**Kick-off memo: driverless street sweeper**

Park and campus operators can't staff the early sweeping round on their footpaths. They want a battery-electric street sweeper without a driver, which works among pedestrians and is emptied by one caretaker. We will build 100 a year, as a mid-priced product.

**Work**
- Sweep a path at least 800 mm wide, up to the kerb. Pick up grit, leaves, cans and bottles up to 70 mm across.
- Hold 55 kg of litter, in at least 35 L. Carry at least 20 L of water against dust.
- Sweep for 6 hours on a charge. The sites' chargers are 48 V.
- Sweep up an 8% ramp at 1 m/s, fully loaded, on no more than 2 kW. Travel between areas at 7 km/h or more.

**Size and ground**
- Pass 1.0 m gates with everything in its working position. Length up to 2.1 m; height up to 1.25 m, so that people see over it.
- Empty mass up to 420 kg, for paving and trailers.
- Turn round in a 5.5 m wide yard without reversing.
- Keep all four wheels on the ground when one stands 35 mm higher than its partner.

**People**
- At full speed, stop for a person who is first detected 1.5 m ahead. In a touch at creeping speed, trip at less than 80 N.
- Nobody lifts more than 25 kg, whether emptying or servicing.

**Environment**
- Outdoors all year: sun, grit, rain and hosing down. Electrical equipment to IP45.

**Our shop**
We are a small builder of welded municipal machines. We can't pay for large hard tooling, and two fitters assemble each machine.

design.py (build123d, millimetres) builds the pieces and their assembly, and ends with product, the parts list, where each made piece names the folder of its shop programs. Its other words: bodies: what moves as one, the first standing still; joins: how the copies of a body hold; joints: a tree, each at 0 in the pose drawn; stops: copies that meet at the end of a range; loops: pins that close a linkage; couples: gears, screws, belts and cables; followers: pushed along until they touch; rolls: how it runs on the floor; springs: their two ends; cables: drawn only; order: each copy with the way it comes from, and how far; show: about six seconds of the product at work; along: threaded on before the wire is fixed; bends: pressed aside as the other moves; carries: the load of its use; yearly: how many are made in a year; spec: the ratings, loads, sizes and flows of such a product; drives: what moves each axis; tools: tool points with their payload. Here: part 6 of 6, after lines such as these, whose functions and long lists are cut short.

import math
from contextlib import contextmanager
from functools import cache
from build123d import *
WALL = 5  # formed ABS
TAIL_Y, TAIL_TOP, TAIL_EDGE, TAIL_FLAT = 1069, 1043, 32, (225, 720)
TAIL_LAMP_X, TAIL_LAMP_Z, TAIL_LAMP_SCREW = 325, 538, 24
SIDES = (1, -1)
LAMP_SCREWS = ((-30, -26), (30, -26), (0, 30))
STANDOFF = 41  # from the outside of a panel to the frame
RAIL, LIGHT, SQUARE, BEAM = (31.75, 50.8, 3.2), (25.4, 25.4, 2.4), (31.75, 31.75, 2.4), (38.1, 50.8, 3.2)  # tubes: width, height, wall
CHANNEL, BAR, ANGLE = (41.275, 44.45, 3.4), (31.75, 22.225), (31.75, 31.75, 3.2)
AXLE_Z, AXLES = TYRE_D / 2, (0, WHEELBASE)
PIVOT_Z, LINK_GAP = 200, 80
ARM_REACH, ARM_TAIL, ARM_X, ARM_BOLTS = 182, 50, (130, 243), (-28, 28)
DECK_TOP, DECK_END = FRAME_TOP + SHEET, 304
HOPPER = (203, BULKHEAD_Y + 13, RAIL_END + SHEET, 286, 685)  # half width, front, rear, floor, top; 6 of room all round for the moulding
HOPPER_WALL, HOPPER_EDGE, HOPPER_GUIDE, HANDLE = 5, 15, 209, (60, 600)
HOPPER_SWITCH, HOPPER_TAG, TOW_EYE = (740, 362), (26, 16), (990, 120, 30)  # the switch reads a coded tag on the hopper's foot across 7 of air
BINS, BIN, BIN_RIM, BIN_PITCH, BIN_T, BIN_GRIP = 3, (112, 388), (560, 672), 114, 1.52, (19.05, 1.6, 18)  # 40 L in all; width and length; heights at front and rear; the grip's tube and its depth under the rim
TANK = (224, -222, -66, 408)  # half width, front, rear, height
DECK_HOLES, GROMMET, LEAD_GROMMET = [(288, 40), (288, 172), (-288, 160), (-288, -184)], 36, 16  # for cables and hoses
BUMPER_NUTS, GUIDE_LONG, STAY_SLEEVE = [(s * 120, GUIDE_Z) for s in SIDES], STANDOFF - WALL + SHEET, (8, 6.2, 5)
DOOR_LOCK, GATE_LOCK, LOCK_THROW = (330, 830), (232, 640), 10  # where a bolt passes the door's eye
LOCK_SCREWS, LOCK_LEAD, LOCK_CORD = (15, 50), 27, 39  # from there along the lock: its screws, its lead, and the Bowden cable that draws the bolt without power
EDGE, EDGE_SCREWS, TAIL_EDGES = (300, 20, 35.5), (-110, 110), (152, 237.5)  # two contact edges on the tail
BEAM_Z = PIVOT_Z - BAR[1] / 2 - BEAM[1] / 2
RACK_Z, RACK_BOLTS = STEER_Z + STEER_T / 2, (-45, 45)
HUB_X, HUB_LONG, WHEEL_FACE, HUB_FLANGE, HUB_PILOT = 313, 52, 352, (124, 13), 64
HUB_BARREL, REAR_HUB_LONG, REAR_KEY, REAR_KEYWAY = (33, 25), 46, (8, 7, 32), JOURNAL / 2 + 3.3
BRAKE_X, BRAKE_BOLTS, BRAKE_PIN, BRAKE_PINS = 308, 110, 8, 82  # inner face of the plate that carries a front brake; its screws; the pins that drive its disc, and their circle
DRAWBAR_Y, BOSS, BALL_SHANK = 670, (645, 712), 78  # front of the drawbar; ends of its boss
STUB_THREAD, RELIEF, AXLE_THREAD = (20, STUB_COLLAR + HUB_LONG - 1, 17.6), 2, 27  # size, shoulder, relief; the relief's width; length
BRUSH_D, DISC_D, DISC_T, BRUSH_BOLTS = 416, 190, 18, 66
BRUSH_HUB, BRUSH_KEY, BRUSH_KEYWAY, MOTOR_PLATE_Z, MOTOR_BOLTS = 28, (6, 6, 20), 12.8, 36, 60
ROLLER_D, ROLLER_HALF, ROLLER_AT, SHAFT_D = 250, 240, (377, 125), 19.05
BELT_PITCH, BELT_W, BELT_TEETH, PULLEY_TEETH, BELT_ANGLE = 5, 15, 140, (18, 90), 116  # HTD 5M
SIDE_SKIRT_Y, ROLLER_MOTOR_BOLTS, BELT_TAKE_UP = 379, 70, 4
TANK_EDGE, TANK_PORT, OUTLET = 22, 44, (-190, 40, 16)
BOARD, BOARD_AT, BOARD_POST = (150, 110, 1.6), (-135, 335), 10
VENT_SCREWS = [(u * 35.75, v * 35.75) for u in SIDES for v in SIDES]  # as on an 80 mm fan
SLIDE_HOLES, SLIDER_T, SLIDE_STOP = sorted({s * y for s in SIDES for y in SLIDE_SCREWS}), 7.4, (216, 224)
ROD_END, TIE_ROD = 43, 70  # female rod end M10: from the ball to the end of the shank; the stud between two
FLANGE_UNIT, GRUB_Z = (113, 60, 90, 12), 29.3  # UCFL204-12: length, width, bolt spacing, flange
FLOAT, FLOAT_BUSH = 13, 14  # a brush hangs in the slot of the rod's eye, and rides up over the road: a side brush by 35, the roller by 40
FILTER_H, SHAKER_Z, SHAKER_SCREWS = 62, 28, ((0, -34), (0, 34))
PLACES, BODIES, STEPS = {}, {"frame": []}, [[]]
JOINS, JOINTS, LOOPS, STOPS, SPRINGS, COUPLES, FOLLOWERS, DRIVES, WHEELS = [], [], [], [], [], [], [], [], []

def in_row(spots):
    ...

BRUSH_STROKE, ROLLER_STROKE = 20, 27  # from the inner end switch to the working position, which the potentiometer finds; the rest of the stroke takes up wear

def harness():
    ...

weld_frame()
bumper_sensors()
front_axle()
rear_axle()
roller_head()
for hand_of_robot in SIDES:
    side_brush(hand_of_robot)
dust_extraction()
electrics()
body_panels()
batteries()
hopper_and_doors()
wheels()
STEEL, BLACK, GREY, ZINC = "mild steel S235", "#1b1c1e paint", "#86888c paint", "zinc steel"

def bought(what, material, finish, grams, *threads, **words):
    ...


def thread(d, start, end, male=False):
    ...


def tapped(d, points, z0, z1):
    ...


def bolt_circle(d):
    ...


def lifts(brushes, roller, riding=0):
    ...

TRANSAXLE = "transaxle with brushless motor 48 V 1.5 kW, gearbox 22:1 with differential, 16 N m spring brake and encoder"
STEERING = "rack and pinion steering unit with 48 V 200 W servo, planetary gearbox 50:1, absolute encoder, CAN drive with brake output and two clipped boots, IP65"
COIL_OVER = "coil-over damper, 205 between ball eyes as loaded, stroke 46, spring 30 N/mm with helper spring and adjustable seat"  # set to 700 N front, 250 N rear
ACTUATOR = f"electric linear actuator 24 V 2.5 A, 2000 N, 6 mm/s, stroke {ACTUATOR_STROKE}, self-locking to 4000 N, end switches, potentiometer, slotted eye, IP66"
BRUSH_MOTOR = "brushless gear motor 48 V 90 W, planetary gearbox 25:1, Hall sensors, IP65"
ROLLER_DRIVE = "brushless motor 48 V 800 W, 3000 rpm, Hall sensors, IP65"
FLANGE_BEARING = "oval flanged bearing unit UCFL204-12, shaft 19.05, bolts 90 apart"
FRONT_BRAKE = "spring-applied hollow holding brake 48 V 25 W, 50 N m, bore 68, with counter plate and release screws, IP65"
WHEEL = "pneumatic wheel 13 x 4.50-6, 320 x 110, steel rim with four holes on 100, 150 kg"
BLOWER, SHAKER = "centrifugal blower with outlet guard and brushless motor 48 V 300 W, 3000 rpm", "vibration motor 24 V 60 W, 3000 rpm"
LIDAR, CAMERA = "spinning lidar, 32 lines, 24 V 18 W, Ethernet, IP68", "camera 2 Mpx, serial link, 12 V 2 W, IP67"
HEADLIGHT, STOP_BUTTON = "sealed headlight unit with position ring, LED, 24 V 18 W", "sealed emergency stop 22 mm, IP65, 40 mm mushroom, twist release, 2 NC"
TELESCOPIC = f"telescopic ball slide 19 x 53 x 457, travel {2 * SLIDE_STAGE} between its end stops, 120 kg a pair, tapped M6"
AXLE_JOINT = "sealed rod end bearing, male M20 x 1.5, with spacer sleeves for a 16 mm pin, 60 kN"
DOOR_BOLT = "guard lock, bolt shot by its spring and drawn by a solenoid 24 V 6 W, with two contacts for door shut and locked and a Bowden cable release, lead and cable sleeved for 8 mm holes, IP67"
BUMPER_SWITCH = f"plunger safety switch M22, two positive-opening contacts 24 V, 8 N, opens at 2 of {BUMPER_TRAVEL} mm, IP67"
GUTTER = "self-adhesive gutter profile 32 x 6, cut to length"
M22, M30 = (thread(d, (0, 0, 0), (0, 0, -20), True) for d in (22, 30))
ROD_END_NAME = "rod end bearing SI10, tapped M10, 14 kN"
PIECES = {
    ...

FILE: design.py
    "Rod end": bought(ROD_END_NAME, "steel", ZINC, 55, thread(10, (ROD_END, 0, 0), (ROD_END - 20, 0, 0))),
    "Rod end ball": bought(ROD_END_NAME, "bearing steel", "chrome", 17),
    "Axle joint": bought(AXLE_JOINT, "alloy steel", ZINC, 330, thread(20, (32, 0, 0), (BALL_SHANK, 0, 0), True)),
    "Axle joint ball": bought(AXLE_JOINT, "bearing steel", "chrome", 180),
    "Bonding nut": bought("bonding fastener, head 38, pillar 36, tapped M6", "stainless steel", "steel", 38, thread(6, (0, 0, STANDOFF - WALL), (0, 0, STANDOFF - WALL - 20))),
    "Guide pillar": bought("bonding fastener, head 38, pillar 12 x 39, tapped M6", "stainless steel", "steel", 41, thread(6, (0, 0, GUIDE_LONG), (0, 0, GUIDE_LONG - 20))),
    "Stay sleeve": bought("spacer sleeve 6.2 x 8 x 5", "stainless steel", "steel", 0.8),
    "Large washer M6": bought("large or penny washer ISO7093 M6, 18 x 1.6, zinc steel", "steel", ZINC, 2.8),
    "Rubber mount": bought("bonding fastener, head 38, with rubber bobbin 16 x 13, pillar 36, tapped M6", "stainless steel and EPDM", "steel", 32, thread(6, (0, 0, STANDOFF - WALL), (0, 0, STANDOFF - WALL - 18))),
    "Lidar sleeve": bought("spacer sleeve 6.4 x 10 x 5", "stainless steel", "steel", 1.8),
    "Catch": bought("magnetic catch, push to open, on a pillar, 22 x 33, tapped M6, 8 kg", "neodymium magnet in a steel pot", "steel", 55, thread(6, (0, 0, 0), (0, 0, 18))),  # its plunger is not drawn
    "Board post": bought("board standoff M3 x 10, stud 6", "brass", "brass", 2.2, thread(3, (0, 0, 0), (0, 0, -6), True), thread(3, (0, 0, BOARD_POST), (0, 0, BOARD_POST - 7))),
    "Panel nut": bought("panel ring nut M22 x 1.5", "pa6", "grey plastic", 4, thread(22, (0, 0, 0), (0, 0, 6))),
    "Socket nut": bought("panel ring nut M30 x 1.5", "pa6", "grey plastic", 5, thread(30, (0, 0, 0), (0, 0, 6))),
    "Handle": bought("bow handle 120, with brass inserts M6", "pa6", "black plastic", 45, *tapped(6, [(s * HANDLE[0], 0) for s in SIDES], 0, 15)),
    "Slider": bought(TELESCOPIC, "steel", ZINC, 600, *tapped(6, in_row(SLIDE_HOLES), 0, SLIDER_T)),
    "Slide rail": bought(TELESCOPIC, "steel", ZINC, 950),
    "Thumb screw": bought("knurled thumb screw DIN 653 M5 x 16", "stainless steel", "steel", 12, thread(5, (0, 0, -3), (0, 0, -16), True)),
    "Rim": bought(WHEEL, "mild steel S235", "black paint", 1300),
    "Tyre": bought(WHEEL, "rubber", "#1e1e20 rubber", 2600),
    "Transaxle": bought(TRANSAXLE, "aluminium and steel", "dark grey paint", 9500, *tapped(10, [(s * ARM_X[1], v) for s in SIDES for v in ARM_BOLTS], PIVOT_Z - BAR[1] / 2 - AXLE_Z, PIVOT_Z - BAR[1] / 2 - AXLE_Z - 24)),
    "Traction motor": bought(TRANSAXLE, "aluminium and steel", "black paint", 8200),
    "Traction brake": bought(TRANSAXLE, "steel", ZINC, 2000),
    "Half shaft": bought(TRANSAXLE, "alloy steel", "steel", 1400, thread(20, (0, 0, HUB_X + REAR_HUB_LONG - 1), (0, 0, HUB_X + REAR_HUB_LONG - 1 + AXLE_THREAD), True)),
    "Front brake": bought(FRONT_BRAKE, "steel", ZINC, 1650, *tapped(6, bolt_circle(BRAKE_BOLTS), 0, 12)),
    "Brake disc": bought(FRONT_BRAKE, "steel", "steel", 250),
    "Rack housing": bought(STEERING, "aluminium", "black paint", 900, *(thread(8, (x, BEAM[0] / 2, BEAM_Z), (x, BEAM[0] / 2 + 20, BEAM_Z)) for x in RACK_BOLTS)),
    "Steering servo": bought(STEERING, "aluminium and steel", "black paint", 2600),
    "Pinion": bought(STEERING, "alloy steel", "steel", 280),
    "Rack": bought(STEERING, "alloy steel", "steel", 740),
    "Rack boot": bought(STEERING, "rubber CR", "black rubber", 37),
    "Large boot clip": bought(STEERING, "stainless steel", "steel", 3.2),
    "Small boot clip": bought(STEERING, "stainless steel", "steel", 2),
    "Damper": bought(COIL_OVER, "steel", "black paint", 420),
    "Damper rod": bought(COIL_OVER, "steel", "chrome", 330),
    "Damper ball": bought(COIL_OVER, "bearing steel", "chrome", 38),
    "Coil spring": bought(COIL_OVER, "spring steel", "dark grey paint", 380),
    "Actuator": bought(ACTUATOR, "aluminium and zinc", "dark grey paint", 720),
    "Actuator rod": bought(ACTUATOR, "stainless steel", "chrome", 220),
    "Float bush": bought(ACTUATOR, "sintered bronze", "bronze", 22),
    "Brush motor": bought(BRUSH_MOTOR, "aluminium and steel", "black paint", 2400, *tapped(6, bolt_circle(MOTOR_BOLTS), 0, 15)),
    "Brush shaft": bought(BRUSH_MOTOR, "steel", "steel", 220, thread(8, (0, 0, 0.5), (0, 0, 22))),
    "Side brush": bought("conical side brush 416, disc 190, four M8 inserts", "polypropylene bristles", "#101412 plastic", 1200, *tapped(8, bolt_circle(BRUSH_BOLTS), 0, -DISC_T)),
    "Roller": bought("roller brush 250 x 480, steel end hubs, bore 19.05 with drive slot", "polypropylene bristles", "#101412 plastic", 3600),
    "Roller motor": bought(ROLLER_DRIVE, "aluminium and steel", "black paint", 4200, *tapped(6, bolt_circle(ROLLER_MOTOR_BOLTS), 0, 15)),
    "Motor shaft": bought(ROLLER_DRIVE, "steel", "steel", 160),
    "Flange housing": bought(FLANGE_BEARING, "cast iron", "black paint", 390),
    "Flange insert": bought(FLANGE_BEARING, "bearing steel 100Cr6", "bright steel", 72, thread(6, (SHAFT_D / 2, 0, GRUB_Z), (14, 0, GRUB_Z))),
    "Small pulley": bought("timing pulley HTD 5M, 18 teeth, 15 mm belt, bore 14", "aluminium", "aluminium", 40, thread(6, (7, 0, 5), (15, 0, 5))),
    "Large pulley": bought("timing pulley HTD 5M, 90 teeth, 15 mm belt, bore 19.05, cross hole 5", "aluminium", "aluminium", 580),
    "Belt": bought(f"timing belt round-tooth 5 mm, 15 wide, endless, {BELT_TEETH * BELT_PITCH} long, {BELT_TEETH} teeth", "rubber", "black rubber", 34, flexible=True),
    "Blower": bought(BLOWER, "aluminium and steel", "dark grey paint", 3900),
    "Impeller": bought(BLOWER, "aluminium", "aluminium", 480),
    "Shaker": bought(SHAKER, "aluminium and steel", "black paint", 800),
    "Shaker weight": bought(SHAKER, "steel", "steel", 85),
    "Filter": bought("pleated panel filter 384 x 360 x 62, dust class M, with lip gasket, shaker bar and M5 inserts", "polyester in a plastic frame", "white plastic", 1600, *tapped(5, SHAKER_SCREWS, FILTER_H, FILTER_H - 9)),
    "Pump": bought("diaphragm water pump 24 V 30 W, 2 L/min, with strainer and pressure switch", "plastic and steel", "black plastic", 700),
    "Nozzle": bought("flat fan spray nozzle M10, 0.1 L/min, with anti-drip valve", "brass", "chrome", 16, thread(10, (0, 0, 0), (0, 0, -11), True)),
    "Tank outlet": bought("spin-weld hose fitting 16, barb 9", "HDPE", "white plastic", 3),
    "Tank elbow": bought(f"push-in hose elbow 38, 45 degrees, for a {TANK_PORT} mm hole, with retaining bead", "rubber EPDM", "black rubber", 55),
    "Level sensor": bought(f"ultrasonic level sensor 12 V 0.3 W in a push-in plug for a {TANK_PORT} mm hole, IP67", "rubber EPDM", "black rubber", 70),
    "Filler neck": bought("deck filler M48 x 1.5 for a 38 mm hose, with vented locking cap", "pa6", "black plastic", 95, thread(48, (0, 0, 0), (0, 0, -20), True)),
    "Filler nut": bought("panel ring nut M48 x 1.5", "pa6", "grey plastic", 10, thread(48, (0, 0, 0), (0, 0, 8))),
    "Nose gutter": bought(f"{GUTTER}, 780", "rubber EPDM", "black rubber", 125),
    "Roof gutter": bought(f"{GUTTER}, 760", "rubber EPDM", "black rubber", 122),
    "Battery": bought("lithium iron phosphate module 48 V 50 Ah, 16 cells, 2.56 kWh, for parallel use, sealed IP67, with handle, 60 A fuse, fused charge port, protection board, thermistors and CAN", "cells in a steel case", "dark blue paint", 19400),
    "Traction controller": bought("brushless motor controller 48 V 80 A peak, brake output, CAN", "aluminium", "aluminium", 1200),
    "Roller and fan driver": bought("two-channel brushless motor driver 48 V, 45 A peak each, CAN", "aluminium", "aluminium", 700),
    "Brush driver": bought("two-channel brushless motor driver 48 V, 6 A peak each, CAN", "aluminium", "aluminium", 400),
    "Converter": bought("isolated DC converter 48 V to 24 V, 480 W", "aluminium", "aluminium", 800),
    "Contactor": bought("DC contactor 150 A, coil 24 V, with mirror contact and precharge resistor", "plastic and copper", "black plastic", 400),
    "Main fuse": bought("sealed panel fuse holder with 125 A 58 V fuse", "plastic and copper", "black plastic", 90),
    "Branch fuses": bought("sealed panel fuse block with minus bar and three 58 V fuses, 50 A, 20 A and 15 A", "plastic and copper", "black plastic", 60),
    "Safety relay": bought("configurable safety relay 24 V, two-channel inputs for stop button, radar, bumper, contact edges, guard locks and hopper switch, speed monitor, six contacts, CAN", "plastic", "yellow plastic", 350),
    "Large grommet": bought(f"rubber grommet for a {GROMMET} mm hole, bore 30, 3 mm panel", "rubber EPDM", "black rubber", 3),
    "Small grommet": bought(f"rubber grommet for a {LEAD_GROMMET} mm hole, bore 8, 3 mm panel", "rubber EPDM", "black rubber", 1),
    "Lidar grommet": bought(f"rubber grommet for a {LEAD_GROMMET} mm hole, bore 7, 5 mm panel", "rubber EPDM", "black rubber", 2),
    "Cable entry": bought("cable entry plate with twelve membranes, IP65", "TPE on a plastic frame", "grey plastic", 70),
    "Charging socket": bought("charging socket 48 V 30 A, M30, with cap, sealed front and back, IP67", "plastic and brass", "black plastic", 70, M30),
    "Isolator": bought("battery isolator switch 48 V 150 A, M22, with terminal boots, IP67", "plastic and copper", "red plastic", 110, M22),
    "Brake release": bought("key switch 48 V 5 A with fuse, M22, IP67", "plastic and brass", "black plastic", 60, M22),
    "Door release": bought(f"key cylinder M22 with a drum that pulls three Bowden cables by {LOCK_THROW + 2}, key held when turned", "brass and zinc", "chrome", 120, M22),  # its drum is not drawn
    "Hopper switch": bought("coded transponder safety switch 24 V 0.5 W, two outputs, assured range 15, M22, IP67", "plastic", "black plastic", 50, M22),
    "Hopper tag": bought(f"passive coded tag {HOPPER_TAG[0]} x {HOPPER_TAG[1]}, tapped M6, IP69", "plastic", "yellow plastic", 14, thread(6, (0, 0, 0), (0, 0, 9))),
    "Sounder": bought("warning sounder 24 V 1 W, 90 dB, M30, IP67", "plastic", "black plastic", 40, M30),
    "Thermometer": bought("outside air thermometer, serial link, 12 V 0.1 W, M10, IP67", "stainless steel", "steel", 20, thread(10, (0, 0, 0), (0, 0, -20), True)),
    "Rear camera": bought("camera 2 Mpx, 190 degrees, serial link, 12 V 2 W, M22, IP67", "aluminium", "black paint", 45, M22),
    "Ultrasonic sensor": bought("ultrasonic range sensor 0.15 to 4 m, 12 V 0.5 W, bus, M22, IP67", "plastic", "black plastic", 20, M22),
    "Safety edge": bought("pressure-sensitive safety edge 300 long on a rail tapped M4, four-wire, IP67", "aluminium and TPE", "black plastic", 190, *tapped(4, in_row(EDGE_SCREWS), 0, 11)),
    "Bumper switch": bought(BUMPER_SWITCH, "brass and plastic", "black plastic", 70, thread(22, (0, 0, 22), (0, 0, -36), True)),
    "Switch plunger": bought(BUMPER_SWITCH, "acetal", "red plastic", 5),
    "Door lock": bought(DOOR_BOLT, "zinc and steel", "black paint", 130, *tapped(4, in_row(LOCK_SCREWS), 0, 9)),
    "Lock bolt": bought(DOOR_BOLT, "stainless steel", "steel", 12),
    "Box fan": bought("filter fan 80 mm, 24 V 5 W, 45 m3/h, with finger guard, IP55", "plastic", "black plastic", 160, *tapped(4, VENT_SCREWS, 0, 11)),
    "Box outlet": bought("louvred outlet vent 80 mm with mat, IP55", "plastic", "black plastic", 60, *tapped(4, VENT_SCREWS, 0, 11)),
    "Computer": bought("sealed fanless navigation computer with inertial unit and modem, 24 V 60 W", "aluminium", "black paint", 3200),
    "Sensor hub": bought("Ethernet switch with lidar supply and M12 plugs, 24 V 5 W, IP67", "aluminium", "black paint", 350),
    "Radar": bought("safety radar 60 GHz, PL d, range 4 m, two safety outputs and CAN, 24 V 4 W, IP67", "plastic", "black plastic", 180),
    "Antenna": bought("satellite and mobile antenna, 5 V 0.2 W, tapped M6", "plastic", "white plastic", 160, thread(6, (0, 0, 0), (0, 0, 19))),
    "Lidar base": bought(LIDAR, "aluminium", "aluminium", 300),

    "Lidar window": bought(LIDAR, "polycarbonate", "black plastic", 90),
    "Lidar cap": bought(LIDAR, "aluminium", "aluminium", 130),
    "Lidar plug": bought(LIDAR, "plastic", "black plastic", 30),
    "Camera": bought(CAMERA, "aluminium", "black paint", 48),
    "Camera lens": bought(CAMERA, "glass", "#2a2e36 plastic", 3),
    "Headlight": bought(HEADLIGHT, "aluminium", "black paint", 280, *tapped(4, LAMP_SCREWS, 0, 11)),
    "Lamp ring": bought(HEADLIGHT, "polycarbonate", "white plastic", 20),
    "Lamp lens": bought(HEADLIGHT, "polycarbonate", "#45484c plastic", 18),
    "Tail lamp": bought("sealed corner tail lamp unit, LED, 24 V 3 W", "polycarbonate", "#b01820 plastic", 160, *(thread(4, (TAIL_LAMP_X, TAIL_Y, s * TAIL_LAMP_SCREW), (TAIL_LAMP_X, TAIL_Y + 11, s * TAIL_LAMP_SCREW)) for s in SIDES)),
    "Stop button": bought(STOP_BUTTON, "pa6", "#8c1016 plastic", 14, thread(22, (0, 0, -0.5), (0, 0, -16), True)),
    "Stop button head": bought(STOP_BUTTON, "pa6", "#d0101c plastic", 14),
    "Stop contacts": bought(STOP_BUTTON, "pa6", "grey plastic", 28)}

product = {
    "name": "Autonomous street sweeper",
    "yearly": 100,
    "pieces": PIECES,
    "bodies": BODIES,
    "joins": JOINS,
    "joints": JOINTS,
    "stops": STOPS,
    "loops": LOOPS,
    "couples": COUPLES,
    "springs": SPRINGS,
    "followers": FOLLOWERS,
    "bends": [["Wiper-1", "Bulkhead-1"], ["Tunnel lip-1", "Baffle-1"], ["Throat gasket-1", "Hopper-1"]],
    "drives": DRIVES,
    "tools": [{"on": "Hopper-1", "at": [0, (HOPPER[1] + HOPPER[2]) / 2, HOPPER[3] + HOPPER_WALL], "payload_kg": 55},
              {"on": "Tank-1", "at": [0, (TANK[1] + TANK[2]) / 2, DECK_TOP + HOPPER_WALL], "payload_kg": 25}],
    "carries": [{"on": [f"Bin wrapper-{k + 1}" for k in range(BINS)], "newtons": 540}, {"on": ["Tank-1"], "newtons": 245}],
    "rolls": {"along": [0, -1, 0], "wheels": WHEELS, "driven_by": "rear left wheel"},  # both rear wheels drive, and all four are braked
    # 48 V, 110 A peak: three battery modules in parallel, each with its own 60 A fuse > isolator > 125 A fuse > two contactors in series > traction controller (traction motor, its brake and encoder).
    #   From there > 50 A fuse > roller and fan driver (both motors with their Hall sensors),
    #   and > 20 A fuse > brush driver (both gear motors) > steering servo, with CAN > both front brakes.
    # 48 V, 5 A: isolator > fused key switch > the three brake coils, for towing; its second pole holds the safety relay off. With a flat battery the brakes' own releases serve.
    # 48 V, 30 A: charging socket > each module's fused charge port, which its own board switches.
    # 24 V, 20 A: 15 A fuse ahead of the contactors > converter > controller board > three actuators (bridges, and inputs for their potentiometers), headlights, tail lamps,
    #   pump and shaker (switches), box fan, safety relay > three locks, and computer > radar, cameras, ultrasonic sensors, level sensor, sounder, thermometer, antenna, and sensor hub > both lidars.
    # The stop button, the radar, both bumper switches, both contact edges, the three locks and the hopper switch each open the safety relay. Each of its channels drops one contactor, whose mirror contact it watches;
    #   its other contacts open the traction controller's torque-off input, the board's enable and the coil circuit of the three brakes, which runs through spare cores of the motors' leads.
    # CAN, ended on the controller board: board > computer; > battery modules; > roller and fan driver > traction controller, and > brush driver > steering servo and safety relay.
    #   It brings the relay the operator's requests: to reset, granted only with every input closed, and to draw the bolts, granted only once the drives have run down.
    # The radar guards 1.5 m ahead, and the stop from 2.2 m/s takes 1.14 m. The relay mutes it only while the encoder shows 0.1 m/s or less: that stop takes 6 of the 7.5 mm left to the bumper.
    #   While it is muted, the brush driver holds the side brushes still.
    # The computer keeps the machine parked below 4 degrees, and holds it to 1 m/s on slopes of over 2% downhill. It has them on its map from a first drive at 1 m/s, and starts to slow down 2 m ahead of them.
    # With no power, the key behind the flap draws all three bolts by their Bowden cables.
    # A lead of several cores is one cable, and its plugs are not drawn; the water hoses, without their clips, the Bowden cables and the doors' check wires stand here too
    "cables": harness(),
    "order": STEPS[0],  # each weldment is welded whole and coated before anything is fitted to it; a screw that has no lock nut goes in with medium thread locker, unless it taps plastic
    "show": [
        {"light": True, "move": {**lifts(-BRUSH_STROKE, 0), "steering": 110}, "seconds": 1},
        {"move": {**lifts(0, ROLLER_STROKE), "steering": -110}, "seconds": 1.2},
        {"move": {**lifts(0, ROLLER_STROKE, FLOAT / 2), "steering": 0, "left brush": -180, "right brush": 180}, "seconds": 0.6},
        {"move": {**lifts(0, ROLLER_STROKE), "roll": 1000, "left brush": -1260, "right brush": 1260, "roller motor": -9000, "fan": 9000}, "seconds": 2.6, "steady": True},
        {"move": {**lifts(0, 0), "shaker": 1800}, "seconds": 0.8}],
    "spec": {"size": [1860, 890, 1100], "grams": 368000,
             "volts": 48, "watts": 2000, "ip": 45, "run_hours": 6}}
